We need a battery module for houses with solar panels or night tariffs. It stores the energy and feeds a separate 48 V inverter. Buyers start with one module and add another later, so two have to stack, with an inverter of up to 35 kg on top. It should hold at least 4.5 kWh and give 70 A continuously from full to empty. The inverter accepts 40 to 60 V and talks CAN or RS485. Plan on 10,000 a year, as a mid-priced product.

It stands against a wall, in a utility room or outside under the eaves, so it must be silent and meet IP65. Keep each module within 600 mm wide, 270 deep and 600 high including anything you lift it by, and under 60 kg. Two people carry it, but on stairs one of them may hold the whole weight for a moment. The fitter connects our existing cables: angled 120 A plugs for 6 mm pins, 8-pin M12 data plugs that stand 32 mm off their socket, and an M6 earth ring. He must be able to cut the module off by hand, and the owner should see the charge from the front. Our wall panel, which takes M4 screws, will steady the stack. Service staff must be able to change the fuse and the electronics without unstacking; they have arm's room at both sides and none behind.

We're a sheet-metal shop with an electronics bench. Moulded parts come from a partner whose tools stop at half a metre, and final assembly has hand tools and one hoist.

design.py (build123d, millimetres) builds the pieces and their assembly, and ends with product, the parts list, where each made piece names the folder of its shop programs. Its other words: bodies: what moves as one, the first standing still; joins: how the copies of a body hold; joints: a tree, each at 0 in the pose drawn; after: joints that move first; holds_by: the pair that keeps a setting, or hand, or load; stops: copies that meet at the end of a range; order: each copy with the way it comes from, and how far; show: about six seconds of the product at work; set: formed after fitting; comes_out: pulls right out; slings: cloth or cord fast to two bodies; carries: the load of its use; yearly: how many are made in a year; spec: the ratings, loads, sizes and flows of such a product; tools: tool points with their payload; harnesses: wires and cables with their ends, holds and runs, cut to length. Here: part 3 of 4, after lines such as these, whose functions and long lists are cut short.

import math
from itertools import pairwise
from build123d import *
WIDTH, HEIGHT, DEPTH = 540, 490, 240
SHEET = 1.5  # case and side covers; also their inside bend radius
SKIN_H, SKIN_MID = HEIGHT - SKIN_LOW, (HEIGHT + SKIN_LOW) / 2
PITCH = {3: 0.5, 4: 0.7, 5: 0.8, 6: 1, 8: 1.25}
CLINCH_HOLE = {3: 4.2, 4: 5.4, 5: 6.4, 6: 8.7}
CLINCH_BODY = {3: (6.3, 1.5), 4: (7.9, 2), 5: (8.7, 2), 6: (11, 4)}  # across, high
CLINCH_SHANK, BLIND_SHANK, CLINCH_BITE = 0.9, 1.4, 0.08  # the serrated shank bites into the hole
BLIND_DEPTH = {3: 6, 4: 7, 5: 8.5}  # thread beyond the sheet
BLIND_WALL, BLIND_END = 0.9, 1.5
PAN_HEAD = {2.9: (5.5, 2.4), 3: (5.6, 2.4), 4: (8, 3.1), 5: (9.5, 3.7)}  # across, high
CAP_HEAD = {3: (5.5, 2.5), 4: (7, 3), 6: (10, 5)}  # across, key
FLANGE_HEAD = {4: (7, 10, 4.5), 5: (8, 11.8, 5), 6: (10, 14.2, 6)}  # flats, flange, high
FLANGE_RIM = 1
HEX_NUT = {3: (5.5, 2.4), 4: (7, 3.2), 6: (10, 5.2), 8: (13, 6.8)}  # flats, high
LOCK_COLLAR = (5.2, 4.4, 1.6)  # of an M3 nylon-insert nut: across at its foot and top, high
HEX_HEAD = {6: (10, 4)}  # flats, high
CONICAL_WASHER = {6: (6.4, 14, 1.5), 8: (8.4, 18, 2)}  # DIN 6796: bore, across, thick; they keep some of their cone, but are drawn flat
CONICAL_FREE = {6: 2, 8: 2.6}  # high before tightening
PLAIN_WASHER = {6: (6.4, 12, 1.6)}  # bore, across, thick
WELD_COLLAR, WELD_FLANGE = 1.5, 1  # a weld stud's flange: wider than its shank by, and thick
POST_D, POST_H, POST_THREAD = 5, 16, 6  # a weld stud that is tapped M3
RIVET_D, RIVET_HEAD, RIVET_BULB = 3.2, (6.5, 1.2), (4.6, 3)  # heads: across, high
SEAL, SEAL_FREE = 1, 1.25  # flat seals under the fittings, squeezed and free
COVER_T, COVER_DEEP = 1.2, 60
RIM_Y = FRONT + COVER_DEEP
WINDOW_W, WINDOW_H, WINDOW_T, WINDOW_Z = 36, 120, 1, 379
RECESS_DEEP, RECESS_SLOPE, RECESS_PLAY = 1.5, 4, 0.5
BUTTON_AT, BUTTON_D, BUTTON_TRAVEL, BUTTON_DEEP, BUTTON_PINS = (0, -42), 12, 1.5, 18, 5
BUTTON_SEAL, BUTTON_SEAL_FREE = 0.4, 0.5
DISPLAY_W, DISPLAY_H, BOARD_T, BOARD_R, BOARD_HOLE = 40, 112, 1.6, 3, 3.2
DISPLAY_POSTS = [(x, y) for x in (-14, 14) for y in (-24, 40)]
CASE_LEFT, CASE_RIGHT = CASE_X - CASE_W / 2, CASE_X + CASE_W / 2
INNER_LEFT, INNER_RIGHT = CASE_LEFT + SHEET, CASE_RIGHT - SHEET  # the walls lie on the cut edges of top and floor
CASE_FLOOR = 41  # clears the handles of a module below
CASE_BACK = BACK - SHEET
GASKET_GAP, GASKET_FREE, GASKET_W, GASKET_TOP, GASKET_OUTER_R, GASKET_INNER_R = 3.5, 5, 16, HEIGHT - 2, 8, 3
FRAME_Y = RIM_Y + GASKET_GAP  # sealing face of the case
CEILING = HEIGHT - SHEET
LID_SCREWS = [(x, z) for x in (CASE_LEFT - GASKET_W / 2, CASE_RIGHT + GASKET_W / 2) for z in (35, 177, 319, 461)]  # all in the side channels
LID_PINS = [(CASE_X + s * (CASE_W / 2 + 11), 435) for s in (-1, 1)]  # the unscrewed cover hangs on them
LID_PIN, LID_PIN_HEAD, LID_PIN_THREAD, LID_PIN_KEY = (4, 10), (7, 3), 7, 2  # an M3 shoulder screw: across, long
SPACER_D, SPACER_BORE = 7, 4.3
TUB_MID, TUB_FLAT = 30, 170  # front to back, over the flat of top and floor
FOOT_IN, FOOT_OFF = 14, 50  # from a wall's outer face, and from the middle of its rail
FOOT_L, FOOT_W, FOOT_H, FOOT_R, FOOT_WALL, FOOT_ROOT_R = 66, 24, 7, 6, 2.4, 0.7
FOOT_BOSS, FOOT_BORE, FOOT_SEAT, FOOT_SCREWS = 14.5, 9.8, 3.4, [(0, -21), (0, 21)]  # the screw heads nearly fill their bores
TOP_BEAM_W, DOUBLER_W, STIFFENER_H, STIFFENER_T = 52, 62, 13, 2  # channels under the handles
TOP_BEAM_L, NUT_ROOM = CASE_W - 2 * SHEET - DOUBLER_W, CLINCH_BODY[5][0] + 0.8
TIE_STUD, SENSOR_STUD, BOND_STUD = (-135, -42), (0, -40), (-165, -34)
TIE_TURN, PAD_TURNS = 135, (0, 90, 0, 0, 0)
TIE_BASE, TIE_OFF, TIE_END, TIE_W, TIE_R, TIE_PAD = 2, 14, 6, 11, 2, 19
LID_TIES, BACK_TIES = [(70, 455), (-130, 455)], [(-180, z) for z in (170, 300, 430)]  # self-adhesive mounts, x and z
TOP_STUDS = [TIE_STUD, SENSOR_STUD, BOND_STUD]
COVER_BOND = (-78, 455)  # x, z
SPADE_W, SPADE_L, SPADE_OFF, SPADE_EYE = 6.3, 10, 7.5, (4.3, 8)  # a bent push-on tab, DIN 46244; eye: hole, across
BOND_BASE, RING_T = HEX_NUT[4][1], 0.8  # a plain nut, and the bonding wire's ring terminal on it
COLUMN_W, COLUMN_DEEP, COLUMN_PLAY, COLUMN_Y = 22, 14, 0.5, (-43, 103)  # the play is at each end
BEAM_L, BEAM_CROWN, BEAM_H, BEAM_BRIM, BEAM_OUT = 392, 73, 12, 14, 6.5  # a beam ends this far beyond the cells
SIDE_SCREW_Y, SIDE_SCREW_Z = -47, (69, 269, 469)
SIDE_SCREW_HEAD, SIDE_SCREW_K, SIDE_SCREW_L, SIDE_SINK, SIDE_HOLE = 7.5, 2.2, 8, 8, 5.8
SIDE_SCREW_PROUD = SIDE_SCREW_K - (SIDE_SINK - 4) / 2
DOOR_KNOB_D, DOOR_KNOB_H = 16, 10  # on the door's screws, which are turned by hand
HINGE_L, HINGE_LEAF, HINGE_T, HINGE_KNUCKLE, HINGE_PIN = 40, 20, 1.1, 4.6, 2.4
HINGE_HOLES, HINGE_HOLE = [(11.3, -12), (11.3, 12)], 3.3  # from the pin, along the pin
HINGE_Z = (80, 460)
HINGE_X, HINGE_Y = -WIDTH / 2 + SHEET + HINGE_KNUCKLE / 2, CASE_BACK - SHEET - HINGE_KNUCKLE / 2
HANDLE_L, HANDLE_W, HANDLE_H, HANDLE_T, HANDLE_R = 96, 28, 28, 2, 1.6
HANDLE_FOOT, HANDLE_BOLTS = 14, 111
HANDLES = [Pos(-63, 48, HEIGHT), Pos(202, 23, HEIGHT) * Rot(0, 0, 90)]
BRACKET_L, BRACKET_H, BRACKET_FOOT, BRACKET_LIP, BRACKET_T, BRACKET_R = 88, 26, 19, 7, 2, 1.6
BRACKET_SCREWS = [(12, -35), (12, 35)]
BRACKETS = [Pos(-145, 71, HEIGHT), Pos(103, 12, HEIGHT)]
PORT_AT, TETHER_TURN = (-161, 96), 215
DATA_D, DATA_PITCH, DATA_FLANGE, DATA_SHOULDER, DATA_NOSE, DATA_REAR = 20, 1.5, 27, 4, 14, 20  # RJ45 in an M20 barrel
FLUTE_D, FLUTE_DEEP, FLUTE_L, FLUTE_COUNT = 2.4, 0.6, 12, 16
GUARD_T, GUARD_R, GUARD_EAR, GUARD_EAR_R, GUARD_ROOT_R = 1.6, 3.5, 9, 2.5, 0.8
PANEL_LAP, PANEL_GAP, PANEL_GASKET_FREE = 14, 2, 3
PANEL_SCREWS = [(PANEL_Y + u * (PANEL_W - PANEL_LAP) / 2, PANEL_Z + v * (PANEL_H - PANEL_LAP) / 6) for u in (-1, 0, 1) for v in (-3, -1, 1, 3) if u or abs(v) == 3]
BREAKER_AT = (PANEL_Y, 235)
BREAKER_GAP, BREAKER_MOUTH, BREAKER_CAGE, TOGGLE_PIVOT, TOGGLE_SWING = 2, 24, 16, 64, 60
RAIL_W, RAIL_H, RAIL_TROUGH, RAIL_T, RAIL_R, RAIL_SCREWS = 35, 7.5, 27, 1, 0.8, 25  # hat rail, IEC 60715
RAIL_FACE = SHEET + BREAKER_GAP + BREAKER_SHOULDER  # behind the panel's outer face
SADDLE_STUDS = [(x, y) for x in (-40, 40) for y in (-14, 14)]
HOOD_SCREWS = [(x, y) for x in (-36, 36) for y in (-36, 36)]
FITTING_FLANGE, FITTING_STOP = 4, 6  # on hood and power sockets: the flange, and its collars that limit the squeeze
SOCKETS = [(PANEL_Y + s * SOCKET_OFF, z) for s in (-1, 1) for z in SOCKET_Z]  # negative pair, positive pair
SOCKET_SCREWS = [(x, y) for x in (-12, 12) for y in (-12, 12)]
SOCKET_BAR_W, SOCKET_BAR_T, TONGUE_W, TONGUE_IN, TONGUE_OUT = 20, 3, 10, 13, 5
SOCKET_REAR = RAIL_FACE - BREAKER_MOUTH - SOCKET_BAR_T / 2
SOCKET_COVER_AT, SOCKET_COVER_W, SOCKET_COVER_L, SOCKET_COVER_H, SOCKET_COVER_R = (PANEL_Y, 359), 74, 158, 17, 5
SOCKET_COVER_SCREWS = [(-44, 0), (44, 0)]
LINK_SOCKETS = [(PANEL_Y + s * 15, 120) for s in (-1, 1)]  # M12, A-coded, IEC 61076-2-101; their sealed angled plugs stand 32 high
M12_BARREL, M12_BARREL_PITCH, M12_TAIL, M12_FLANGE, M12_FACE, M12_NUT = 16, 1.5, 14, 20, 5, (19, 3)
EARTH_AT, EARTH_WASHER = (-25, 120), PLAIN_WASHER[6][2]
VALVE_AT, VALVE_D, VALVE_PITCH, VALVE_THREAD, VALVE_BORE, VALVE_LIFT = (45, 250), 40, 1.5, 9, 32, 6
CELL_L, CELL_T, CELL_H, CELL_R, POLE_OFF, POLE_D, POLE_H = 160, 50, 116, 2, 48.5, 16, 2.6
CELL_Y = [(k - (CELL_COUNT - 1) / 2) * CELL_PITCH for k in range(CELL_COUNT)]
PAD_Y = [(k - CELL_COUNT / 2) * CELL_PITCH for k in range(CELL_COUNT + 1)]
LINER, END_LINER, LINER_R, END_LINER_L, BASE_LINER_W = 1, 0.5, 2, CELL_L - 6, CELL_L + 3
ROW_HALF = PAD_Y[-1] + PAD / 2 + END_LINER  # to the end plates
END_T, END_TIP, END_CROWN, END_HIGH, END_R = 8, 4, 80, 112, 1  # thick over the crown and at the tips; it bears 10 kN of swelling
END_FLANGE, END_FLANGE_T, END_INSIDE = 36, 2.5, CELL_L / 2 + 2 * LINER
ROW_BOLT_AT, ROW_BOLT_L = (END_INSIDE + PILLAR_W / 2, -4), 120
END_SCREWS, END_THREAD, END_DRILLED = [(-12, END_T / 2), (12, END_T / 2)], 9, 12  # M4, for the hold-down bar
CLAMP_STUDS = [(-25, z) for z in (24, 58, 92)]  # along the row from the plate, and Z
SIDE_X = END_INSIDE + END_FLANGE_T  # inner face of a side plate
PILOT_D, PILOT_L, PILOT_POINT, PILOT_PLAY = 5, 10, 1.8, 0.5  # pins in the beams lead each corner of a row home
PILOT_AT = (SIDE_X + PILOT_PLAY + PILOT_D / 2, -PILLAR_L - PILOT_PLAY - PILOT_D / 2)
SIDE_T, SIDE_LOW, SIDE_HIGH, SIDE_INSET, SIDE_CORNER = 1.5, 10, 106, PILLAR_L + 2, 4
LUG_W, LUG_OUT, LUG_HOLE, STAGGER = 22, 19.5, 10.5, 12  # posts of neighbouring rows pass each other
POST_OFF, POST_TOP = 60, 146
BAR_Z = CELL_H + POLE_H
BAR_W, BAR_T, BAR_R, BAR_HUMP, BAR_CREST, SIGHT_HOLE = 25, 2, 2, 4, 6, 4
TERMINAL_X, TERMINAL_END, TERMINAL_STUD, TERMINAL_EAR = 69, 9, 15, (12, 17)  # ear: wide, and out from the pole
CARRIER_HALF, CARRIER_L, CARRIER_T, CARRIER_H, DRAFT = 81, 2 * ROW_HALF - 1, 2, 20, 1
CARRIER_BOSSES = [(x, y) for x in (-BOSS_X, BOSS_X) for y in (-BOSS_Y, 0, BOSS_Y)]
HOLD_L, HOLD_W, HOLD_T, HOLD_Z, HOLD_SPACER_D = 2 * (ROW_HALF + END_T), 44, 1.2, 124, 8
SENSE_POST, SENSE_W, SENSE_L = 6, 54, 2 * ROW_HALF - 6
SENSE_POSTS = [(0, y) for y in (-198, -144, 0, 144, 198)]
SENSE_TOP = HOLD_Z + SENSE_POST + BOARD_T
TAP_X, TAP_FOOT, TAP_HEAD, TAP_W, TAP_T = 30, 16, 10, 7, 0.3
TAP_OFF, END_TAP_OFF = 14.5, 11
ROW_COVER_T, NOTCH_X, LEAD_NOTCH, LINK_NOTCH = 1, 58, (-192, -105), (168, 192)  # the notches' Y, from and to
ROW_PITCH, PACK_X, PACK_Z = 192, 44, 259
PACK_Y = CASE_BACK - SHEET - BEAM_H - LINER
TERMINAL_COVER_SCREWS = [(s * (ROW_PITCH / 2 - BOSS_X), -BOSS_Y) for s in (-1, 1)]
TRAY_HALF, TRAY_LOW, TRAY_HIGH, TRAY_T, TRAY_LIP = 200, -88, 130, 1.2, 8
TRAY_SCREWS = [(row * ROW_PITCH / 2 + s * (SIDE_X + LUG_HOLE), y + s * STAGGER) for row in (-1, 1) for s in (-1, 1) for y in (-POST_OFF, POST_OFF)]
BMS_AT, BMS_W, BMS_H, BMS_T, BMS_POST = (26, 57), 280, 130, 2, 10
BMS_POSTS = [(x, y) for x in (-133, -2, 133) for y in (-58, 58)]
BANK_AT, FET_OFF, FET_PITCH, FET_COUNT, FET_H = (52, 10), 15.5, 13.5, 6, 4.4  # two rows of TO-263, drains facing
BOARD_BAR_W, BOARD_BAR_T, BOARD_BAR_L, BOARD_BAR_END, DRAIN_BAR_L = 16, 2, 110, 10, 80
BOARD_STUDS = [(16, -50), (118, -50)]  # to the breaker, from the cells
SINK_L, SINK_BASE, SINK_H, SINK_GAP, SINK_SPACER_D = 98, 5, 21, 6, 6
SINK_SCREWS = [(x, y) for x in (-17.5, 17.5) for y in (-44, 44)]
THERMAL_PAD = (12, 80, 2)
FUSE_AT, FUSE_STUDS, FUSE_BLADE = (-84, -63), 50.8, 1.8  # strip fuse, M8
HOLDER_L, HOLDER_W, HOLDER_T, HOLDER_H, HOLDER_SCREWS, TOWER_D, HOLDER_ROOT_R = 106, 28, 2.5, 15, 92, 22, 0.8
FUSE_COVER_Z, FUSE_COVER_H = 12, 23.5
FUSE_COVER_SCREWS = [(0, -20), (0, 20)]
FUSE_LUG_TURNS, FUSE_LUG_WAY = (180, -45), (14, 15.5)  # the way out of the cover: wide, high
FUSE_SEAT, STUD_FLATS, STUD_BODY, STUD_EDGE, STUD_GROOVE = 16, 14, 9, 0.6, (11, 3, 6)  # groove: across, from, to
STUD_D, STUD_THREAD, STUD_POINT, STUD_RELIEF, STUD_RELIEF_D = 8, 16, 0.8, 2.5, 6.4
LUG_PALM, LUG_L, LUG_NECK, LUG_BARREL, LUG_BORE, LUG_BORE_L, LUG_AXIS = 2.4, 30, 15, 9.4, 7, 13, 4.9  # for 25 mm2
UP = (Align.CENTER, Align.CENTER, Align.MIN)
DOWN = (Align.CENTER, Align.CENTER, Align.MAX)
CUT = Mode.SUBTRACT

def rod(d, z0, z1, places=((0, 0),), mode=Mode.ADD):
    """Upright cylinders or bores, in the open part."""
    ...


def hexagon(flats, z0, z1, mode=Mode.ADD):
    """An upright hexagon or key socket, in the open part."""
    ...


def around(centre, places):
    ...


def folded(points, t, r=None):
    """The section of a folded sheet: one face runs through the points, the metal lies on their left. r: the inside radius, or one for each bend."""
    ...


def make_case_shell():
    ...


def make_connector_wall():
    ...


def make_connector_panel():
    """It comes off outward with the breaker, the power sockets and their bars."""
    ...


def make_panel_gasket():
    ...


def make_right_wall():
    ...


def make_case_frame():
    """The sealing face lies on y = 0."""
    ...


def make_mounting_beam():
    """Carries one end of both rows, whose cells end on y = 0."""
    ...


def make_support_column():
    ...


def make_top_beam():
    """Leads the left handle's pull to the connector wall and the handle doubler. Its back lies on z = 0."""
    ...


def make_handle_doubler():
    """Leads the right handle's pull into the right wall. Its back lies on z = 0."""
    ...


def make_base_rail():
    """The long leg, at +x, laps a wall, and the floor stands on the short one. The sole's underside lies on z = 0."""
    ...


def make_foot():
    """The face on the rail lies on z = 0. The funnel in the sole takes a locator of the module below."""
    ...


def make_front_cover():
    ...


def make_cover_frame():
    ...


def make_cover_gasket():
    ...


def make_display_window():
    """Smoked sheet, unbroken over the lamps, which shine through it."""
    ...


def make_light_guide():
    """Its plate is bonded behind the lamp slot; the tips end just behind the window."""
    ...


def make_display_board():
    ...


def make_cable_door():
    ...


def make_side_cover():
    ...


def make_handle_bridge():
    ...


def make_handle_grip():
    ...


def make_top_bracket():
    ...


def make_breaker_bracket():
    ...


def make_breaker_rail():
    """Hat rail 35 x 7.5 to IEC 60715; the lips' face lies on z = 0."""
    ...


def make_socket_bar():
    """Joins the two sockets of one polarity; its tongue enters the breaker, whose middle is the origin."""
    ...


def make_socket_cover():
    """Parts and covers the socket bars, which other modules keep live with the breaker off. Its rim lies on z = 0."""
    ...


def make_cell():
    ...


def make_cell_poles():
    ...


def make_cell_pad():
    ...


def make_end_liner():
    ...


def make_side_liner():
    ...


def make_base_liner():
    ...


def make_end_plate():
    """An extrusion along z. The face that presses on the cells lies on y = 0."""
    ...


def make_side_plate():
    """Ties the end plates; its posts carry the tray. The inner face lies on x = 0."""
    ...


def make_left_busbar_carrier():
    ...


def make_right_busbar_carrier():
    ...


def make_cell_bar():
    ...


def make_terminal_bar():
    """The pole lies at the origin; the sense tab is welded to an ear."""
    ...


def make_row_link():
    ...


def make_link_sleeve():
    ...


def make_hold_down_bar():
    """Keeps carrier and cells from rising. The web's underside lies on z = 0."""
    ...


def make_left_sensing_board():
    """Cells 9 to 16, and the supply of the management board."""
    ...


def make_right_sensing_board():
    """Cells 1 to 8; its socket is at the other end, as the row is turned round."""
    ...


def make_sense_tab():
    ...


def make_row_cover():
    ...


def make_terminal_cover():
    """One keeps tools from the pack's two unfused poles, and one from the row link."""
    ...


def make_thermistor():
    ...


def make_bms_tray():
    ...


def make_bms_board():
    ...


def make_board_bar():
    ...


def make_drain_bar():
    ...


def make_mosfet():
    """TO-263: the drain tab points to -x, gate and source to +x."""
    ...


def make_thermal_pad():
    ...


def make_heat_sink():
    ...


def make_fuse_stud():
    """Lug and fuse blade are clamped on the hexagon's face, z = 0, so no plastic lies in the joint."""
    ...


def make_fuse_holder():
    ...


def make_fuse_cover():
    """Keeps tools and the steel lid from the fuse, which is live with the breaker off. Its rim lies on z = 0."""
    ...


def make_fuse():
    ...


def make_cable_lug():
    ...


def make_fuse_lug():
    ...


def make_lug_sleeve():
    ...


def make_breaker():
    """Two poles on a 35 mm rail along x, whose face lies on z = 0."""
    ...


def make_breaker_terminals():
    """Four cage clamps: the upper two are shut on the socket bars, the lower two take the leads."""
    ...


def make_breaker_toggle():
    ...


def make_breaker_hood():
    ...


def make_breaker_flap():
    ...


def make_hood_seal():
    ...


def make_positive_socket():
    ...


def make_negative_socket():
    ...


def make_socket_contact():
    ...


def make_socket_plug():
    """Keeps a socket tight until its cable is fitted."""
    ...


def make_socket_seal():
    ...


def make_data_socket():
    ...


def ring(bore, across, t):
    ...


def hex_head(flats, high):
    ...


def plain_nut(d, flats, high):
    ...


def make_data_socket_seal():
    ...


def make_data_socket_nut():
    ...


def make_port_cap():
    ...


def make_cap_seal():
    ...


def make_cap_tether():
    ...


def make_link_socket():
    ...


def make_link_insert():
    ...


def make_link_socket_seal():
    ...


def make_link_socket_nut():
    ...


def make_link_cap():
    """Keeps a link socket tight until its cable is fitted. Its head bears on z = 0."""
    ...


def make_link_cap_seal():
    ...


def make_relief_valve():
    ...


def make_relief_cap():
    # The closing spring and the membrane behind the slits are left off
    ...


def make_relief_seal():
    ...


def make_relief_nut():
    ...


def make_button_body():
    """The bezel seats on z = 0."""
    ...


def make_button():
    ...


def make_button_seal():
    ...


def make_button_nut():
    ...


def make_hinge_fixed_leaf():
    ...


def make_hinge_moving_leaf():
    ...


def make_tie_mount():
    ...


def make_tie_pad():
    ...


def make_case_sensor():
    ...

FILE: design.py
def make_bond_tab():
    hole, across = SPADE_EYE
    with BuildPart() as tab:
        with BuildSketch(Plane.XZ):
            add(folded([(0, 0), (SPADE_OFF, 0), (SPADE_OFF, SPADE_L)], RING_T))
        extrude(amount=SPADE_W / 2, both=True)
        rod(across, 0, RING_T)
        rod(hole, 0, RING_T, mode=CUT)
    return tab.part


# ======== Standard fasteners: a screw's head bears on z = 0

def shank(d, length):
    """A plain thread with its point, in the open part."""
    rod(d, 0.12 * d - length, 0)
    with Locations((0, 0, -length)):
        Cone(0.38 * d, d / 2, 0.12 * d, align=UP)


def cross_recess(d, top):
    with Locations((0, 0, top)):
        for turn in (0, 90):
            Box(d, 0.22 * d, 0.4 * d, rotation=(0, 0, turn), align=DOWN, mode=CUT)


def pan_screw(d, length):
    across, high = PAN_HEAD[d]
    with BuildPart() as screw:
        rod(across, 0, high)
        fillet(screw.edges().sort_by(Axis.Z)[-1], 0.55 * high)
        cross_recess(d, high)
        shank(d, length)
    return screw.part


def cap_screw(d, length):
    across, key = CAP_HEAD[d]
    with BuildPart() as screw:
        rod(across, 0, d)
        chamfer(screw.edges().sort_by(Axis.Z)[-1], 0.1 * d)
        hexagon(key, 0.45 * d, d, CUT)
        shank(d, length)
    return screw.part


def flange_head(d):
    flats, flange, high = FLANGE_HEAD[d]
    with BuildPart(mode=Mode.PRIVATE) as head:
        hexagon(flats, 0, high)
        Cone(0.475 * flats + math.sqrt(3) * high, 0.475 * flats, high, align=UP, mode=Mode.INTERSECT)
        rod(flange, 0, FLANGE_RIM)
        with Locations((0, 0, FLANGE_RIM)):
            Cone(flange / 2, 0.48 * flats, 0.22 * (flange - flats), align=UP)
    return head.part


def flange_bolt(d, length):
    with BuildPart() as bolt:
        add(flange_head(d))
        shank(d, length)
    return bolt.part


def flange_nut(d):
    with BuildPart() as nut:
        add(flange_head(d))
        Hole(d / 2)
    return nut.part


def clinch_nut(d):
    across, high = CLINCH_BODY[d]
    with BuildPart() as nut:
        rod(across, 0, high)
        rod(CLINCH_HOLE[d] + CLINCH_BITE, -CLINCH_SHANK, 0)
        rod(d, -CLINCH_SHANK, high, mode=CUT)
    return nut.part


def blind_nut(d):
    """A self-clinching nut with a closed end, which keeps the case tight."""
    across, high = CLINCH_BODY[d]
    with BuildPart() as nut:
        rod(d + 2 * BLIND_WALL, 0, BLIND_DEPTH[d] + BLIND_END)
        chamfer(nut.edges().sort_by(Axis.Z)[-1], 0.6)
        rod(across, 0, high)
        rod(CLINCH_HOLE[d] + CLINCH_BITE, -BLIND_SHANK, 0)
        rod(d, -BLIND_SHANK, BLIND_DEPTH[d], mode=CUT)
    return nut.part


def clinch_stud(d, length):
    # The ribbed head that lies flush in the sheet is left off, as on the standoffs
    with BuildPart() as stud:
        rod(d, 0, length)
        chamfer(stud.edges().sort_by(Axis.Z)[-1], 0.1 * d)
    return stud.part


def weld_stud(d, length):
    with BuildPart() as stud:
        add(clinch_stud(d, length))
        rod(d + WELD_COLLAR, 0, WELD_FLANGE)
    return stud.part


def make_side_screw():
    with BuildPart() as screw:
        Cone(4 / 2, 4 / 2 + SIDE_SCREW_K, SIDE_SCREW_K, align=DOWN)
        rod(SIDE_SCREW_HEAD, -SIDE_SCREW_K, 0, mode=Mode.INTERSECT)
        shank(4, SIDE_SCREW_L)
        cross_recess(4, 0)
    return screw.part


def make_door_screw():
    """Its knob bears on z = 0."""
    with BuildPart() as screw:
        rod(DOOR_KNOB_D, 0, DOOR_KNOB_H)
        chamfer(screw.edges().sort_by(Axis.Z)[-1], 1)
        with BuildSketch():
            with PolarLocations((DOOR_KNOB_D + FLUTE_D) / 2 - FLUTE_DEEP, FLUTE_COUNT):
                Circle(FLUTE_D / 2)
        extrude(amount=DOOR_KNOB_H, mode=CUT)
        shank(4, SIDE_SCREW_L)
    return screw.part


def make_hinge_rivet():
    grip, (head, head_h), (bulb, bulb_h) = SHEET + HINGE_T, RIVET_HEAD, RIVET_BULB
    with BuildPart() as rivet:
        rod(head, 0, head_h)
        fillet(rivet.edges().sort_by(Axis.Z)[-1], 0.75 * head_h)
        rod(RIVET_D, -grip, 0)
        rod(bulb, -grip - bulb_h, -grip)
        fillet(rivet.edges().sort_by(Axis.Z)[0], bulb_h / 3)
    return rivet.part


def make_tapped_post():
    with BuildPart() as post:
        rod(POST_D, 0, POST_H)
        rod(POST_D + WELD_COLLAR, 0, WELD_FLANGE)
        rod(3, POST_H - POST_THREAD, POST_H, mode=CUT)
    return post.part


def make_top_nut():
    return blind_nut(5)


def make_fitting_nut():
    return blind_nut(3)


def make_lid_nut():
    return blind_nut(4)


def make_beam_nut():
    return clinch_nut(6)


def make_clinch_nut():
    return clinch_nut(4)


def make_top_stud():
    return clinch_stud(4, 12)


def make_hinge_stud():
    return clinch_stud(3, 8)


def make_pilot_pin():
    with BuildPart() as pin:
        rod(PILOT_D, 0, PILOT_L)
        chamfer(pin.edges().sort_by(Axis.Z)[-1], PILOT_POINT)
        rod(PILOT_D + CLINCH_BITE, 0, BLIND_SHANK)
    return pin.part


def make_clamp_stud():
    return clinch_stud(5, 12)


def make_terminal_stud():
    return clinch_stud(6, TERMINAL_STUD)


def make_weld_stud():
    return weld_stud(4, 12)


def make_earth_stud():
    return weld_stud(6, 16)


def make_sensing_standoff():
    return ring(3, CLINCH_HOLE[3], SENSE_POST)


def make_bms_standoff():
    return ring(3, CLINCH_HOLE[3], BMS_POST)


def make_gasket_spacer():
    return ring(SPACER_BORE, SPACER_D, GASKET_GAP)


def make_panel_spacer():
    return ring(SPACER_BORE, SPACER_D, PANEL_GAP)


def make_hold_down_spacer():
    return ring(SPACER_BORE, HOLD_SPACER_D, HOLD_Z - END_HIGH)


def make_sink_spacer():
    return ring(BOARD_HOLE, SINK_SPACER_D, SINK_GAP)


def make_earth_washer():
    return ring(*PLAIN_WASHER[6])


def make_hinge_nut():
    foot, top, high = LOCK_COLLAR
    with BuildPart() as nut:
        add(hex_head(*HEX_NUT[3]))
        with Locations((0, 0, HEX_NUT[3][1])):
            Cone(foot / 2, top / 2, high, align=UP)
        Hole(3 / 2)
    return nut.part


def make_lid_pin():
    """The shoulder seats on z = 0."""
    (d, length), (across, high) = LID_PIN, LID_PIN_HEAD
    with BuildPart() as pin:
        rod(across, length, length + high)
        chamfer(pin.edges().sort_by(Axis.Z)[-1], 0.1 * d)
        hexagon(LID_PIN_KEY, length + high / 2, length + high, CUT)
        rod(d, 0, length)
        shank(3, LID_PIN_THREAD)
    return pin.part


def make_bond_base_nut():
    return plain_nut(4, *HEX_NUT[4])


def make_stud_nut():
    return flange_nut(4)


def make_clamp_nut():
    return flange_nut(5)


def make_earth_nut():
    return flange_nut(6)


def make_terminal_nut():
    return plain_nut(6, *HEX_NUT[6])


def make_fuse_nut():
    return plain_nut(8, *HEX_NUT[8])


def make_terminal_washer():
    return ring(*CONICAL_WASHER[6])


def make_fuse_washer():
    return ring(*CONICAL_WASHER[8])


def make_socket_bolt():
    with BuildPart() as bolt:
        add(hex_head(*HEX_HEAD[6]))
        shank(6, 12)
    return bolt.part


def make_handle_bolt():
    return flange_bolt(5, 10)


def make_row_bolt():
    return cap_screw(6, ROW_BOLT_L)


def make_lid_screw():
    return cap_screw(4, 12)


def make_panel_screw():
    return cap_screw(4, 10)


def make_fitting_screw():
    return cap_screw(3, 10)


def make_bracket_screw():
    return pan_screw(5, 10)


def make_pan_screw():
    return pan_screw(4, 8)


def make_hold_down_screw():
    return pan_screw(4, 20)


def make_board_screw():
    return pan_screw(3, 6)


def make_sink_screw():
    return pan_screw(3, 16)


def make_row_cover_screw():
    return pan_screw(2.9, 9.5)


# ======== Places

def on(frame, places, z=0, turn=Rot()):
    """A place for each point of a frame, at height z."""
    return [frame * Pos(x, y, z) * turn for x, y in places]


def each(frames, places):
    return [frame * place for frame in frames for place in places]


def over_washers(seats, d=6):
    return each(seats, [Pos(0, 0, CONICAL_WASHER[d][2])])


def seen_from(frame, places):
    return around((-frame.position.X, -frame.position.Y), places)


FLIP, HALF_TURN = Rot(0, 180, 0), Rot(0, 0, 180)
BOTH_WAYS = [Rot(), HALF_TURN]
WORLD = Location()
FRONTWARD = Rot(90, 0, 0)  # X right, Y up, Z to the front
RIGHTWARD = Plane.YZ.location  # X back, Y up, Z to the right

# Case
HANDLE_BOLT_PLACES = each(HANDLES, [Pos(s * HANDLE_BOLTS / 2, 0, HANDLE_T) for s in (-1, 1)])
BRACKET_SCREW_PLACES = each(BRACKETS, on(WORLD, BRACKET_SCREWS, BRACKET_T))
TOP_NUTS = [(place.position.X, place.position.Y) for place in HANDLE_BOLT_PLACES + BRACKET_SCREW_PLACES]
TOP_BEAM = Pos(INNER_LEFT + TOP_BEAM_L / 2, HANDLES[0].position.Y, CEILING)
DOUBLER = Pos(INNER_RIGHT - DOUBLER_W / 2, TUB_MID, CEILING)
BASE_RAILS = [Pos(CASE_LEFT + FOOT_IN, TUB_MID, FOOT_H) * HALF_TURN, Pos(CASE_RIGHT - FOOT_IN, TUB_MID, FOOT_H)]
FEET = [(0, -FOOT_OFF), (0, FOOT_OFF)]
FOOT_NUTS = [place for foot in FEET for place in around(foot, FOOT_SCREWS)]
PACK = Pos(PACK_X, PACK_Y, PACK_Z) * FRONTWARD
BEAMS = each(each([PACK], BOTH_WAYS), [Pos(0, ROW_HALF, -LINER - BEAM_H)])
BEAM_NUTS, BEAM_PILOTS = ([(row * ROW_PITCH / 2 + s * x, y) for row in (-1, 1) for s in (-1, 1)] for x, y in (ROW_BOLT_AT, PILOT_AT))
SIDE_SCREWS = [Pos(s * WIDTH / 2, SIDE_SCREW_Y, z) * Rot(0, s * 90, 0) for s in (-1, 1) for z in SIDE_SCREW_Z]
FIXED_LEAVES = [Pos(HINGE_X, HINGE_Y, z) for z in HINGE_Z]
MOVING_LEAVES = each(FIXED_LEAVES, [Rot(0, 0, -90) * Rot(180, 0, 0)])
LEAF_HOLES = on(FRONTWARD, HINGE_HOLES, -HINGE_KNUCKLE / 2)  # on a leaf's back, pointing through it
TIE_MOUNT = Pos(*TIE_STUD, CEILING) * FLIP * Rot(0, 0, TIE_TURN)
CASE_SENSOR = Pos(*SENSOR_STUD, CEILING) * FLIP * HALF_TURN

# Connector wall
WALL = Pos(CASE_LEFT, 0, 0) * RIGHTWARD
PANEL = WALL * Pos(0, 0, -PANEL_GAP - SHEET)
BREAKER_BAY = PANEL * Pos(*BREAKER_AT)
BREAKER = BREAKER_BAY * Pos(0, 0, RAIL_FACE) * FLIP
HOOD = BREAKER_BAY * FLIP
RAIL_HOLES = [(s * RAIL_SCREWS / 2, 0) for s in (-1, 1)]
FITTING_SCREWS = [p for socket in SOCKETS for p in around(socket, SOCKET_SCREWS)] + around(BREAKER_AT, HOOD_SCREWS)
POWER_PORTS = [port * turn for port, turn in zip(on(PANEL, SOCKETS, 0, FLIP), 2 * BOTH_WAYS[::-1])]
SERVICE_PORT = Pos(*PORT_AT, HEIGHT)
LINK_PORTS = on(WALL, LINK_SOCKETS, 0, FLIP)
VALVE = Pos(CASE_RIGHT, 0, 0) * RIGHTWARD * Pos(*VALVE_AT)
EARTH = WALL * Pos(*EARTH_AT) * FLIP
BEHIND_WALL = Pos(0, 0, -SHEET) * FLIP
SOCKET_SEATS = on(PANEL, SOCKETS, SOCKET_REAR + SOCKET_BAR_T)
SOCKET_COVER = PANEL * Pos(*SOCKET_COVER_AT, SHEET + POST_H)

# Rows: the right one is the left one turned round. Plus is at the foot of the left row, minus at the foot of the right.
ROWS = [PACK * Pos(-ROW_PITCH / 2, 0), PACK * Pos(ROW_PITCH / 2, 0) * HALF_TURN]
ROW_SIDES = each(ROWS, BOTH_WAYS)
CELLS = each(ROWS, [Pos(0, y) * BOTH_WAYS[k % 2] for k, y in enumerate(CELL_Y)])
END_PLATES = each(ROW_SIDES, [Pos(0, ROW_HALF)])
SIDE_PLATES = each(ROW_SIDES, [Pos(SIDE_X, 0)])
CLAMPS = each(END_PLATES, [Pos(s * END_INSIDE, y, z) * Rot(0, s * 90, 0) for s in (1, -1) for y, z in CLAMP_STUDS])
CELL_BARS = [(POLE_OFF if k % 2 else -POLE_OFF, y) for k, y in enumerate(PAD_Y[1:-1])]
ROW_ENDS = [(POLE_OFF, CELL_Y[0]), (POLE_OFF, CELL_Y[-1])]  # plus, minus
TERMINALS = each(ROWS, [Pos(TERMINAL_X, y, BAR_Z + BAR_T) for _, y in ROW_ENDS])

LINK_SEATS = each(TERMINALS[1:3], [Pos(0, 0, BAR_T)])
BAR_PLACES = [Pos(x, y, BAR_Z) * BOTH_WAYS[x < 0] for x, y in CELL_BARS]
END_BAR_PLACES = [Pos(*ROW_ENDS[0], BAR_Z), Pos(*ROW_ENDS[1], BAR_Z + BAR_T) * Rot(180, 0, 0)]
TAPS = [(x, y + math.copysign(TAP_OFF, x)) for x, y in CELL_BARS] + [(x, y - math.copysign(END_TAP_OFF, y)) for x, y in ROW_ENDS]
TAP_PLACES = each(ROWS, [Pos(math.copysign(TAP_X, x), y, BAR_Z + BAR_T) * BOTH_WAYS[x < 0] for x, y in TAPS])
THERMISTORS = [(x, y + TAP_OFF) for x, y in (CELL_BARS[2], CELL_BARS[4])]
ROW_COVERS = [PACK * Pos(s * ROW_PITCH / 2, 0, CELL_H + CARRIER_H + ROW_COVER_T / 2) * turn for s, turn in ((-1, Rot()), (1, FLIP))]
COVER_TOP = CELL_H + CARRIER_H + ROW_COVER_T
TERMINAL_COVERS = each([PACK * Pos(0, 0, COVER_TOP)], BOTH_WAYS)
COVER_SCREWS = [(x, y) for s in (-1, 1) for x, y in around((s * ROW_PITCH / 2, 0), CARRIER_BOSSES) if (x, -abs(y)) not in TERMINAL_COVER_SCREWS]

# Tray
TRAY = PACK * Pos(0, 0, POST_TOP)
BMS = TRAY * Pos(*BMS_AT, BMS_POST)
BANK = BMS * Pos(*BANK_AT, BMS_T)
MOSFETS = each(each([BANK], BOTH_WAYS), [Pos(FET_OFF, (k - (FET_COUNT - 1) / 2) * FET_PITCH) for k in range(FET_COUNT)])
HOLDER = TRAY * Pos(*FUSE_AT, TRAY_T)
HOLDER_HOLES = [(s * HOLDER_SCREWS / 2, 0) for s in (-1, 1)]
FUSE_POSTS = [(s * FUSE_STUDS / 2, 0) for s in (-1, 1)]
BOARD_TERMINALS = on(BMS, BOARD_STUDS, BMS_T + BOARD_BAR_T)
LUGS = [seat * Rot(0, 0, turn) for seat, turn in zip([TERMINALS[0], TERMINALS[-1], *BOARD_TERMINALS], (90, -90, -120, -100))]
FUSE_LUGS = [seat * Rot(0, 0, turn) for seat, turn in zip(on(HOLDER, FUSE_POSTS, FUSE_SEAT), FUSE_LUG_TURNS)]
LUG_SEATS = each(LUGS, [Pos(0, 0, LUG_PALM)])
FUSE = HOLDER * Pos(0, 0, FUSE_SEAT + LUG_PALM)  # on top of its lugs, which stay on their studs when it is changed
FUSE_SEATS = on(FUSE, FUSE_POSTS, FUSE_BLADE)

# Front cover
LID = Pos(0, RIM_Y, 0) * FRONTWARD
DISPLAY = LID * Pos(0, WINDOW_Z, COVER_DEEP - RECESS_DEEP)  # on the floor of the recess
BUTTON = DISPLAY * Pos(*BUTTON_AT, WINDOW_T + BUTTON_SEAL)
LID_BOND = LID * Pos(*COVER_BOND, COVER_DEEP - COVER_T) * FLIP
BOND_SEATS = [Pos(*BOND_STUD, CEILING) * FLIP, LID_BOND * Pos(0, 0, WELD_FLANGE)]
BOND_TAB = BOND_SEATS[0] * Pos(0, 0, BOND_BASE)
PAD_SEATS = on(LID, LID_TIES, COVER_DEEP - COVER_T, FLIP) + on(FRONTWARD, BACK_TIES, SHEET - CASE_BACK)
TIE_PADS = [seat * Rot(0, 0, turn) for seat, turn in zip(PAD_SEATS, PAD_TURNS)]

if __name__ == "__main__":
    def copies(piece, places):
        return [place * piece for place in places]

    assembly = Compound(children=[
        # Case
        WORLD * make_case_shell(),  # Case shell-1
        WALL * make_connector_wall(),  # Connector wall-1
        Pos(INNER_RIGHT, 0, 0) * RIGHTWARD * make_right_wall(),  # Right wall-1
        Pos(0, FRAME_Y, 0) * make_case_frame(),  # Case frame-1
        *copies(make_mounting_beam(), BEAMS),  # Mounting beam
        *copies(make_beam_nut(), each(BEAMS, on(WORLD, BEAM_NUTS, BEAM_H - SHEET, FLIP))),  # Beam nut
        *copies(make_pilot_pin(), each(BEAMS, on(WORLD, BEAM_PILOTS, BEAM_H - SHEET))),  # Pilot pin
        *copies(make_support_column(), on(WALL, [(y, (HEIGHT + CASE_FLOOR) / 2) for y in COLUMN_Y], SHEET)),  # Support column
        TOP_BEAM * make_top_beam(),  # Top beam-1
        DOUBLER * make_handle_doubler(),  # Handle doubler-1
        *copies(make_top_nut(), on(WORLD, TOP_NUTS, CEILING, FLIP)),  # Top nut
        *copies(make_top_stud(), on(WORLD, TOP_STUDS, HEIGHT, FLIP)),  # Top stud
        TIE_MOUNT * make_tie_mount(),  # Tie mount-1
        TIE_MOUNT * Pos(0, 0, TIE_BASE) * make_stud_nut(),  # Tie mount nut-1
        *copies(make_tie_pad(), TIE_PADS),  # Tie pad
        CASE_SENSOR * make_case_sensor(),  # Case sensor-1
        CASE_SENSOR * Pos(0, 0, RING_T) * make_stud_nut(),  # Sensor nut-1
        *copies(make_base_rail(), BASE_RAILS),  # Base rail
        *copies(make_clinch_nut(), each(BASE_RAILS, on(WORLD, FOOT_NUTS, SHEET))),  # Foot nut
        *copies(make_foot(), each(BASE_RAILS, on(WORLD, FEET, 0, FLIP))),  # Foot
        *copies(make_pan_screw(), each(BASE_RAILS, on(WORLD, FOOT_NUTS, -FOOT_SEAT, FLIP))),  # Foot screw
        *copies(make_clinch_nut(), each(SIDE_SCREWS, [Pos(0, 0, -2 * SHEET) * FLIP])),  # Frame nut
        # Handles and brackets
        *copies(make_handle_bridge(), HANDLES),  # Handle bridge
        *copies(make_handle_grip(), each(HANDLES, [Pos(0, 0, HANDLE_H)])),  # Handle grip
        *copies(make_handle_bolt(), HANDLE_BOLT_PLACES),  # Handle bolt
        *copies(make_top_bracket(), BRACKETS),  # Top bracket
        *copies(make_bracket_screw(), BRACKET_SCREW_PLACES),  # Bracket screw
        # Side covers
        Pos(-WIDTH / 2, 0, 0) * make_cable_door(),  # Cable door-1
        Pos(WIDTH / 2, 0, 0) * make_side_cover(),  # Side cover-1
        *copies(make_door_screw(), SIDE_SCREWS[:3]),  # Door screw
        *copies(make_side_screw(), each(SIDE_SCREWS[3:], [Pos(0, 0, SIDE_SCREW_PROUD)])),  # Side screw
        *copies(make_hinge_fixed_leaf(), FIXED_LEAVES),  # Hinge fixed leaf
        *copies(make_hinge_moving_leaf(), MOVING_LEAVES),  # Hinge moving leaf
        *copies(make_hinge_rivet(), each(each(FIXED_LEAVES, LEAF_HOLES), [Pos(0, 0, -SHEET) * FLIP])),  # Hinge rivet
        *copies(make_hinge_stud(), each(each(MOVING_LEAVES, LEAF_HOLES), [Pos(0, 0, -SHEET)])),  # Hinge stud
        *copies(make_hinge_nut(), each(each(MOVING_LEAVES, LEAF_HOLES), [Pos(0, 0, HINGE_T)])),  # Hinge nut
        # Front cover
        LID * Pos(0, SKIN_MID) * make_front_cover(),  # Front cover-1
        LID * make_cover_frame(),  # Cover frame-1
        LID * Pos(0, 0, -GASKET_GAP / 2) * make_cover_gasket(),  # Cover gasket-1
        *copies(make_lid_nut(), on(LID, LID_SCREWS, SHEET)),  # Lid nut
        *copies(make_gasket_spacer(), on(LID, LID_SCREWS, -GASKET_GAP)),  # Gasket spacer
        *copies(make_lid_screw(), on(LID, LID_SCREWS, -GASKET_GAP - SHEET, FLIP)),  # Lid screw
        *copies(make_fitting_nut(), on(LID, LID_PINS, SHEET)),  # Lid pin nut
        *copies(make_lid_pin(), on(LID, LID_PINS, SHEET - BLIND_SHANK, FLIP)),  # Lid pin
        LID_BOND * make_weld_stud(),  # Bond stud-1
        *copies(make_bond_base_nut(), BOND_SEATS),  # Bond base nut
        BOND_TAB * make_bond_tab(),  # Bond tab-1
        *copies(make_stud_nut(), each(BOND_SEATS, [Pos(0, 0, BOND_BASE + RING_T)])),  # Bond nut
        DISPLAY * make_display_window(),  # Display window-1
        DISPLAY * Pos(0, 0, -COVER_T) * make_light_guide(),  # Light guide-1
        DISPLAY * Pos(0, 0, -COVER_T - POST_H - BOARD_T) * make_display_board(),  # Display board-1
        *copies(make_tapped_post(), on(DISPLAY, DISPLAY_POSTS, -COVER_T, FLIP)),  # Display post
        *copies(make_board_screw(), on(DISPLAY, DISPLAY_POSTS, -COVER_T - POST_H - BOARD_T, FLIP)),  # Display screw
        BUTTON * make_button_body(),  # Button body-1
        BUTTON * make_button(),  # Button-1
        DISPLAY * Pos(*BUTTON_AT, WINDOW_T) * make_button_seal(),  # Button seal-1
        DISPLAY * Pos(*BUTTON_AT, -COVER_T) * FLIP * make_button_nut(),  # Button nut-1
        # Connector wall
        *copies(make_lid_nut(), on(WALL, PANEL_SCREWS, SHEET)),  # Panel nut
        WALL * Pos(0, 0, -PANEL_GAP / 2) * make_panel_gasket(),  # Panel gasket-1
        *copies(make_panel_spacer(), on(WALL, PANEL_SCREWS, -PANEL_GAP)),  # Panel spacer
        PANEL * make_connector_panel(),  # Connector panel-1
        *copies(make_panel_screw(), on(PANEL, PANEL_SCREWS, 0, FLIP)),  # Panel screw
        *copies(make_fitting_nut(), on(PANEL, FITTING_SCREWS, SHEET)),  # Fitting nut
        *copies(make_fitting_screw(), on(PANEL, FITTING_SCREWS, -SEAL - FITTING_FLANGE, FLIP)),  # Fitting screw
        *copies(make_negative_socket(), POWER_PORTS[:2]),  # Negative socket
        *copies(make_socket_contact(), POWER_PORTS[:2]),  # Negative contact
        *copies(make_positive_socket(), POWER_PORTS[2:]),  # Positive socket
        *copies(make_socket_contact(), POWER_PORTS[2:]),  # Positive contact
        *copies(make_socket_seal(), POWER_PORTS),  # Socket seal
        *copies(make_socket_plug(), POWER_PORTS),  # Socket plug
        *copies(make_socket_bar(), [BREAKER * Pos(0, 0, BREAKER_MOUTH) * turn for turn in (Rot(), FLIP)]),  # Socket bar
        *copies(make_terminal_washer(), SOCKET_SEATS),  # Socket washer
        *copies(make_socket_bolt(), over_washers(SOCKET_SEATS)),  # Socket bolt
        *copies(make_tapped_post(), on(SOCKET_COVER, SOCKET_COVER_SCREWS, -POST_H)),  # Socket cover post
        SOCKET_COVER * make_socket_cover(),  # Socket cover-1
        *copies(make_board_screw(), on(SOCKET_COVER, SOCKET_COVER_SCREWS, GUARD_T)),  # Socket cover screw
        BREAKER * make_breaker(),  # Breaker-1
        BREAKER * make_breaker_terminals(),  # Breaker terminals-1
        BREAKER * Pos(0, 0, TOGGLE_PIVOT) * Rot(TOGGLE_SWING / 2, 0, 0) * make_breaker_toggle(),  # Breaker toggle-1
        BREAKER_BAY * Pos(0, 0, RAIL_FACE) * make_breaker_rail(),  # Breaker rail-1
        BREAKER_BAY * Pos(0, 0, SHEET) * make_breaker_bracket(),  # Breaker bracket-1
        *copies(make_clinch_nut(), on(BREAKER_BAY, RAIL_HOLES, RAIL_FACE + RAIL_H - RAIL_T, FLIP)),  # Rail nut
        *copies(make_pan_screw(), on(BREAKER_BAY, RAIL_HOLES, RAIL_FACE + RAIL_H + SHEET)),  # Rail screw
        *copies(make_weld_stud(), on(BREAKER_BAY, SADDLE_STUDS, SHEET)),  # Breaker stud
        *copies(make_stud_nut(), on(BREAKER_BAY, SADDLE_STUDS, 2 * SHEET)),  # Breaker nut
        HOOD * make_breaker_hood(),  # Breaker hood-1
        HOOD * make_breaker_flap(),  # Breaker flap-1
        HOOD * make_hood_seal(),  # Hood seal-1
        SERVICE_PORT * make_data_socket(),  # Data socket-1
        SERVICE_PORT * make_data_socket_seal(),  # Data socket seal-1
        SERVICE_PORT * BEHIND_WALL * make_data_socket_nut(),  # Data socket nut-1
        SERVICE_PORT * make_port_cap(),  # Port cap-1
        SERVICE_PORT * Pos(0, 0, DATA_NOSE + SEAL - SEAL_FREE) * make_cap_seal(),  # Cap seal-1
        SERVICE_PORT * Rot(0, 0, TETHER_TURN) * make_cap_tether(),  # Cap tether-1
        *copies(make_link_socket(), LINK_PORTS),  # Link socket
        *copies(make_link_insert(), LINK_PORTS),  # Link insert
        *copies(make_link_socket_seal(), LINK_PORTS),  # Link socket seal
        *copies(make_link_socket_nut(), each(LINK_PORTS, [BEHIND_WALL])),  # Link socket nut
        *copies(make_link_cap(), each(LINK_PORTS, [Pos(0, 0, M12_FACE + SEAL)])),  # Link cap
        *copies(make_link_cap_seal(), each(LINK_PORTS, [Pos(0, 0, M12_FACE + SEAL - SEAL_FREE)])),  # Link cap seal
        VALVE * make_relief_valve(),  # Relief valve-1
        VALVE * make_relief_cap(),  # Relief cap-1
        VALVE * make_relief_seal(),  # Relief seal-1
        VALVE * BEHIND_WALL * make_relief_nut(),  # Relief nut-1
        EARTH * make_earth_stud(),  # Earth stud-1
        EARTH * Pos(0, 0, WELD_FLANGE) * make_earth_washer(),  # Earth washer-1
        EARTH * Pos(0, 0, WELD_FLANGE + EARTH_WASHER) * make_earth_nut(),  # Earth nut-1
        # Cell rows
        *copies(make_cell(), CELLS),  # Cell
        *copies(make_cell_poles(), CELLS),  # Cell poles
        *copies(make_cell_pad(), each(ROWS, [Pos(0, y, CELL_H / 2) * FRONTWARD for y in PAD_Y])),  # Cell pad
        *copies(make_end_liner(), each(END_PLATES, [Pos(0, -END_LINER / 2, CELL_H / 2) * FRONTWARD])),  # End liner
        *copies(make_side_liner(), each(ROW_SIDES, [Pos((CELL_L + LINER) / 2, 0, CELL_H / 2) * RIGHTWARD])),  # Side liner
        *copies(make_base_liner(), each(ROWS, [Pos(0, 0, -LINER / 2)])),  # Base liner
        *copies(make_end_plate(), END_PLATES),  # End plate
        *copies(make_side_plate(), SIDE_PLATES),  # Side plate
        *copies(make_clamp_stud(), CLAMPS),  # Clamp stud
        *copies(make_clamp_nut(), each(CLAMPS, [Pos(0, 0, END_FLANGE_T + SIDE_T)])),  # Clamp nut
        *copies(make_clinch_nut(), each(SIDE_PLATES, [Pos(LUG_HOLE, STAGGER + y, POST_TOP - SIDE_T) * FLIP for y in (-POST_OFF, POST_OFF)])),  # Post nut
        *copies(make_row_bolt(), each(BEAMS, on(WORLD, BEAM_NUTS, BEAM_H + LINER + END_HIGH))),  # Row bolt
        ROWS[0] * Pos(0, 0, CELL_H) * make_left_busbar_carrier(),  # Left busbar carrier-1
        ROWS[1] * Pos(0, 0, CELL_H) * make_right_busbar_carrier(),  # Right busbar carrier-1
        *copies(make_cell_bar(), each(ROWS, BAR_PLACES)),  # Cell bar
        *copies(make_terminal_bar(), each(ROWS, END_BAR_PLACES)),  # Terminal bar
        *copies(make_terminal_stud(), each(TERMINALS, [Pos(0, 0, -BAR_T)])),  # Terminal stud
        *copies(make_hold_down_bar(), each(ROWS, [Pos(0, 0, HOLD_Z)])),  # Hold down bar
        *copies(make_hold_down_spacer(), each(END_PLATES, on(WORLD, END_SCREWS, END_HIGH))),  # Hold down spacer
        *copies(make_hold_down_screw(), each(END_PLATES, on(WORLD, END_SCREWS, HOLD_Z + HOLD_T))),  # Hold down screw
        *copies(make_sensing_standoff(), each(ROWS, on(WORLD, SENSE_POSTS, HOLD_Z))),  # Sensing standoff
        ROWS[0] * Pos(0, 0, HOLD_Z + SENSE_POST) * make_left_sensing_board(),  # Left sensing board-1
        ROWS[1] * Pos(0, 0, HOLD_Z + SENSE_POST) * make_right_sensing_board(),  # Right sensing board-1
        *copies(make_board_screw(), each(ROWS, on(WORLD, SENSE_POSTS, SENSE_TOP))),  # Sensing screw
        *copies(make_sense_tab(), TAP_PLACES),  # Sense tab
        *copies(make_thermistor(), each(ROWS, on(WORLD, THERMISTORS, BAR_Z + BAR_T))),  # Thermistor
        *copies(make_row_cover(), ROW_COVERS),  # Row cover
        *copies(make_row_cover_screw(), on(PACK, COVER_SCREWS, COVER_TOP)),  # Row cover screw
        *copies(make_terminal_cover(), TERMINAL_COVERS),  # Terminal cover
        *copies(make_row_cover_screw(), each(TERMINAL_COVERS, on(WORLD, TERMINAL_COVER_SCREWS, ROW_COVER_T))),  # Terminal cover screw
        PACK * Pos(0, CELL_Y[-1], BAR_Z + BAR_T) * make_row_link(),  # Row link-1
        PACK * Pos(0, CELL_Y[-1], BAR_Z + 1.5 * BAR_T) * make_link_sleeve(),  # Link sleeve-1
        *copies(make_terminal_washer(), LINK_SEATS),  # Link washer
        *copies(make_terminal_nut(), over_washers(LINK_SEATS)),  # Link nut
        # Management tray
        TRAY * make_bms_tray(),  # BMS tray-1
        *copies(make_pan_screw(), on(TRAY, TRAY_SCREWS, TRAY_T)),  # Tray screw
        *copies(make_bms_standoff(), on(BMS, BMS_POSTS, -BMS_POST)),  # BMS standoff
        BMS * make_bms_board(),  # BMS board-1
        *copies(make_board_screw(), on(BMS, BMS_POSTS, BMS_T)),  # BMS screw
        *copies(make_mosfet(), MOSFETS),  # MOSFET
        BANK * make_drain_bar(),  # Drain bar-1
        *copies(make_board_bar(), on(BMS, BOARD_STUDS, BMS_T)),  # Board bar
        *copies(make_terminal_stud(), on(BMS, BOARD_STUDS, BMS_T)),  # Board stud
        *copies(make_thermal_pad(), on(BANK, [(-FET_OFF, 0), (FET_OFF, 0)], SINK_GAP - THERMAL_PAD[2] / 2)),  # Thermal pad
        BANK * Pos(0, 0, SINK_GAP) * make_heat_sink(),  # Heat sink-1
        *copies(make_sink_spacer(), on(BANK, SINK_SCREWS)),  # Sink spacer
        *copies(make_sink_screw(), on(BANK, SINK_SCREWS, -BMS_T, FLIP)),  # Sink screw
        HOLDER * make_fuse_holder(),  # Fuse holder-1
        *copies(make_fuse_stud(), on(HOLDER, FUSE_POSTS, FUSE_SEAT)),  # Fuse stud
        *copies(make_clinch_nut(), on(HOLDER, HOLDER_HOLES, -TRAY_T, FLIP)),  # Holder nut
        *copies(make_pan_screw(), on(HOLDER, HOLDER_HOLES, HOLDER_T)),  # Holder screw
        FUSE * make_fuse(),  # Fuse-1
        *copies(make_fuse_lug(), FUSE_LUGS),  # Fuse lug
        *copies(make_fuse_washer(), FUSE_SEATS),  # Fuse washer
        *copies(make_fuse_nut(), over_washers(FUSE_SEATS, STUD_D)),  # Fuse nut
        HOLDER * Pos(0, 0, FUSE_COVER_Z) * make_fuse_cover(),  # Fuse cover-1
        *copies(make_row_cover_screw(), on(HOLDER, FUSE_COVER_SCREWS, FUSE_COVER_Z + GUARD_T)),  # Fuse cover screw
        *copies(make_cable_lug(), LUGS),  # Cable lug
        *copies(make_lug_sleeve(), each(LUGS + FUSE_LUGS, [Pos(LUG_NECK, 0, LUG_AXIS) * Rot(0, 90, 0)])),  # Lug sleeve
        *copies(make_terminal_washer(), LUG_SEATS),  # Lug washer
        *copies(make_terminal_nut(), over_washers(LUG_SEATS)),  # Lug nut
    ])


# ======== Product

def made(name, material, finish, **more):
    return {name: {"folder": name.lower().replace(" ", "_"), "material": material, "finish": finish, **more}}


def bought(what, material, finish, grams, *threads):
    return {"bought": what, "material": material, "finish": finish, "grams": grams, **({"threads": list(threads)} if threads else {})}


def thread(male, d, z0, z1, pitch=None, at=(0, 0)):
    return {"male": male, "d": d, "pitch": pitch or PITCH[d], "from": [*at, z0], "to": [*at, z1]}


def bought_blind_nut(d, grams):
    return bought(f"blind self-clinching nut M{d}, closed end", "steel", "zinc steel", grams, thread(False, d, -BLIND_SHANK, BLIND_DEPTH[d]))


def bought_flange_nut(d, grams):
    return bought(f"serrated flange nut M{d}, class 8, zinc plated, DIN 6923", "steel, class 8", "zinc steel", grams, thread(False, d, 0, FLANGE_HEAD[d][2]))


def bought_flange_bolt(d, length, grams):
    return bought(f"hex flange bolt M{d} x {length}, class 8.8, zinc plated, DIN 6921", "steel, class 8.8", "zinc steel", grams, thread(True, d, -2 * PITCH[d], -length))


def bought_conical_washer(d, grams):
    return bought(f"conical spring washer M{d}, DIN 6796, free height {CONICAL_FREE[d]}, zinc flake coated", "spring steel", "zinc steel", grams)


def bought_weld_stud(d, length, grams):
    return bought(f"weld stud M{d} x {length}, ISO 13918 PT, steel 4.8, copper plated", "mild steel S235", "copper plated steel", grams, thread(True, d, 2, length))


def some(name, count, first=1):
    return [f"{name}-{k}" for k in range(first, first + count)]


def share(name, count, k):
    """The copies that belong to the k-th of several like assemblies."""
    return some(name, count, (k - 1) * count + 1)


def put(names, way=None, travel=30):
    return {"put": [names] if isinstance(names, str) else names, **({"from": way, "travel": travel} if way else {})}


def point(frame, x=0, y=0, z=0):
    return [round(v, 2) for v in (frame * Pos(x, y, z)).position]


def heading(frame):
    return [round(v, 3) for v in frame.x_axis.direction]


LEFT, RIGHT, FORE, AFT, BELOW, ABOVE = [-1, 0, 0], [1, 0, 0], [0, -1, 0], [0, 1, 0], [0, 0, -1], [0, 0, 1]
SENSING_BOARD = {1: "Left sensing board-1", 2: "Right sensing board-1"}
BUSBAR_CARRIER = {1: "Left busbar carrier-1", 2: "Right busbar carrier-1"}
BMS_SOCKETS = {"left row": "J1", "right row": "J2", "display": "J3", "case sensor": "J4", "service": "J5", "link in": "J6", "link out": "J7"}
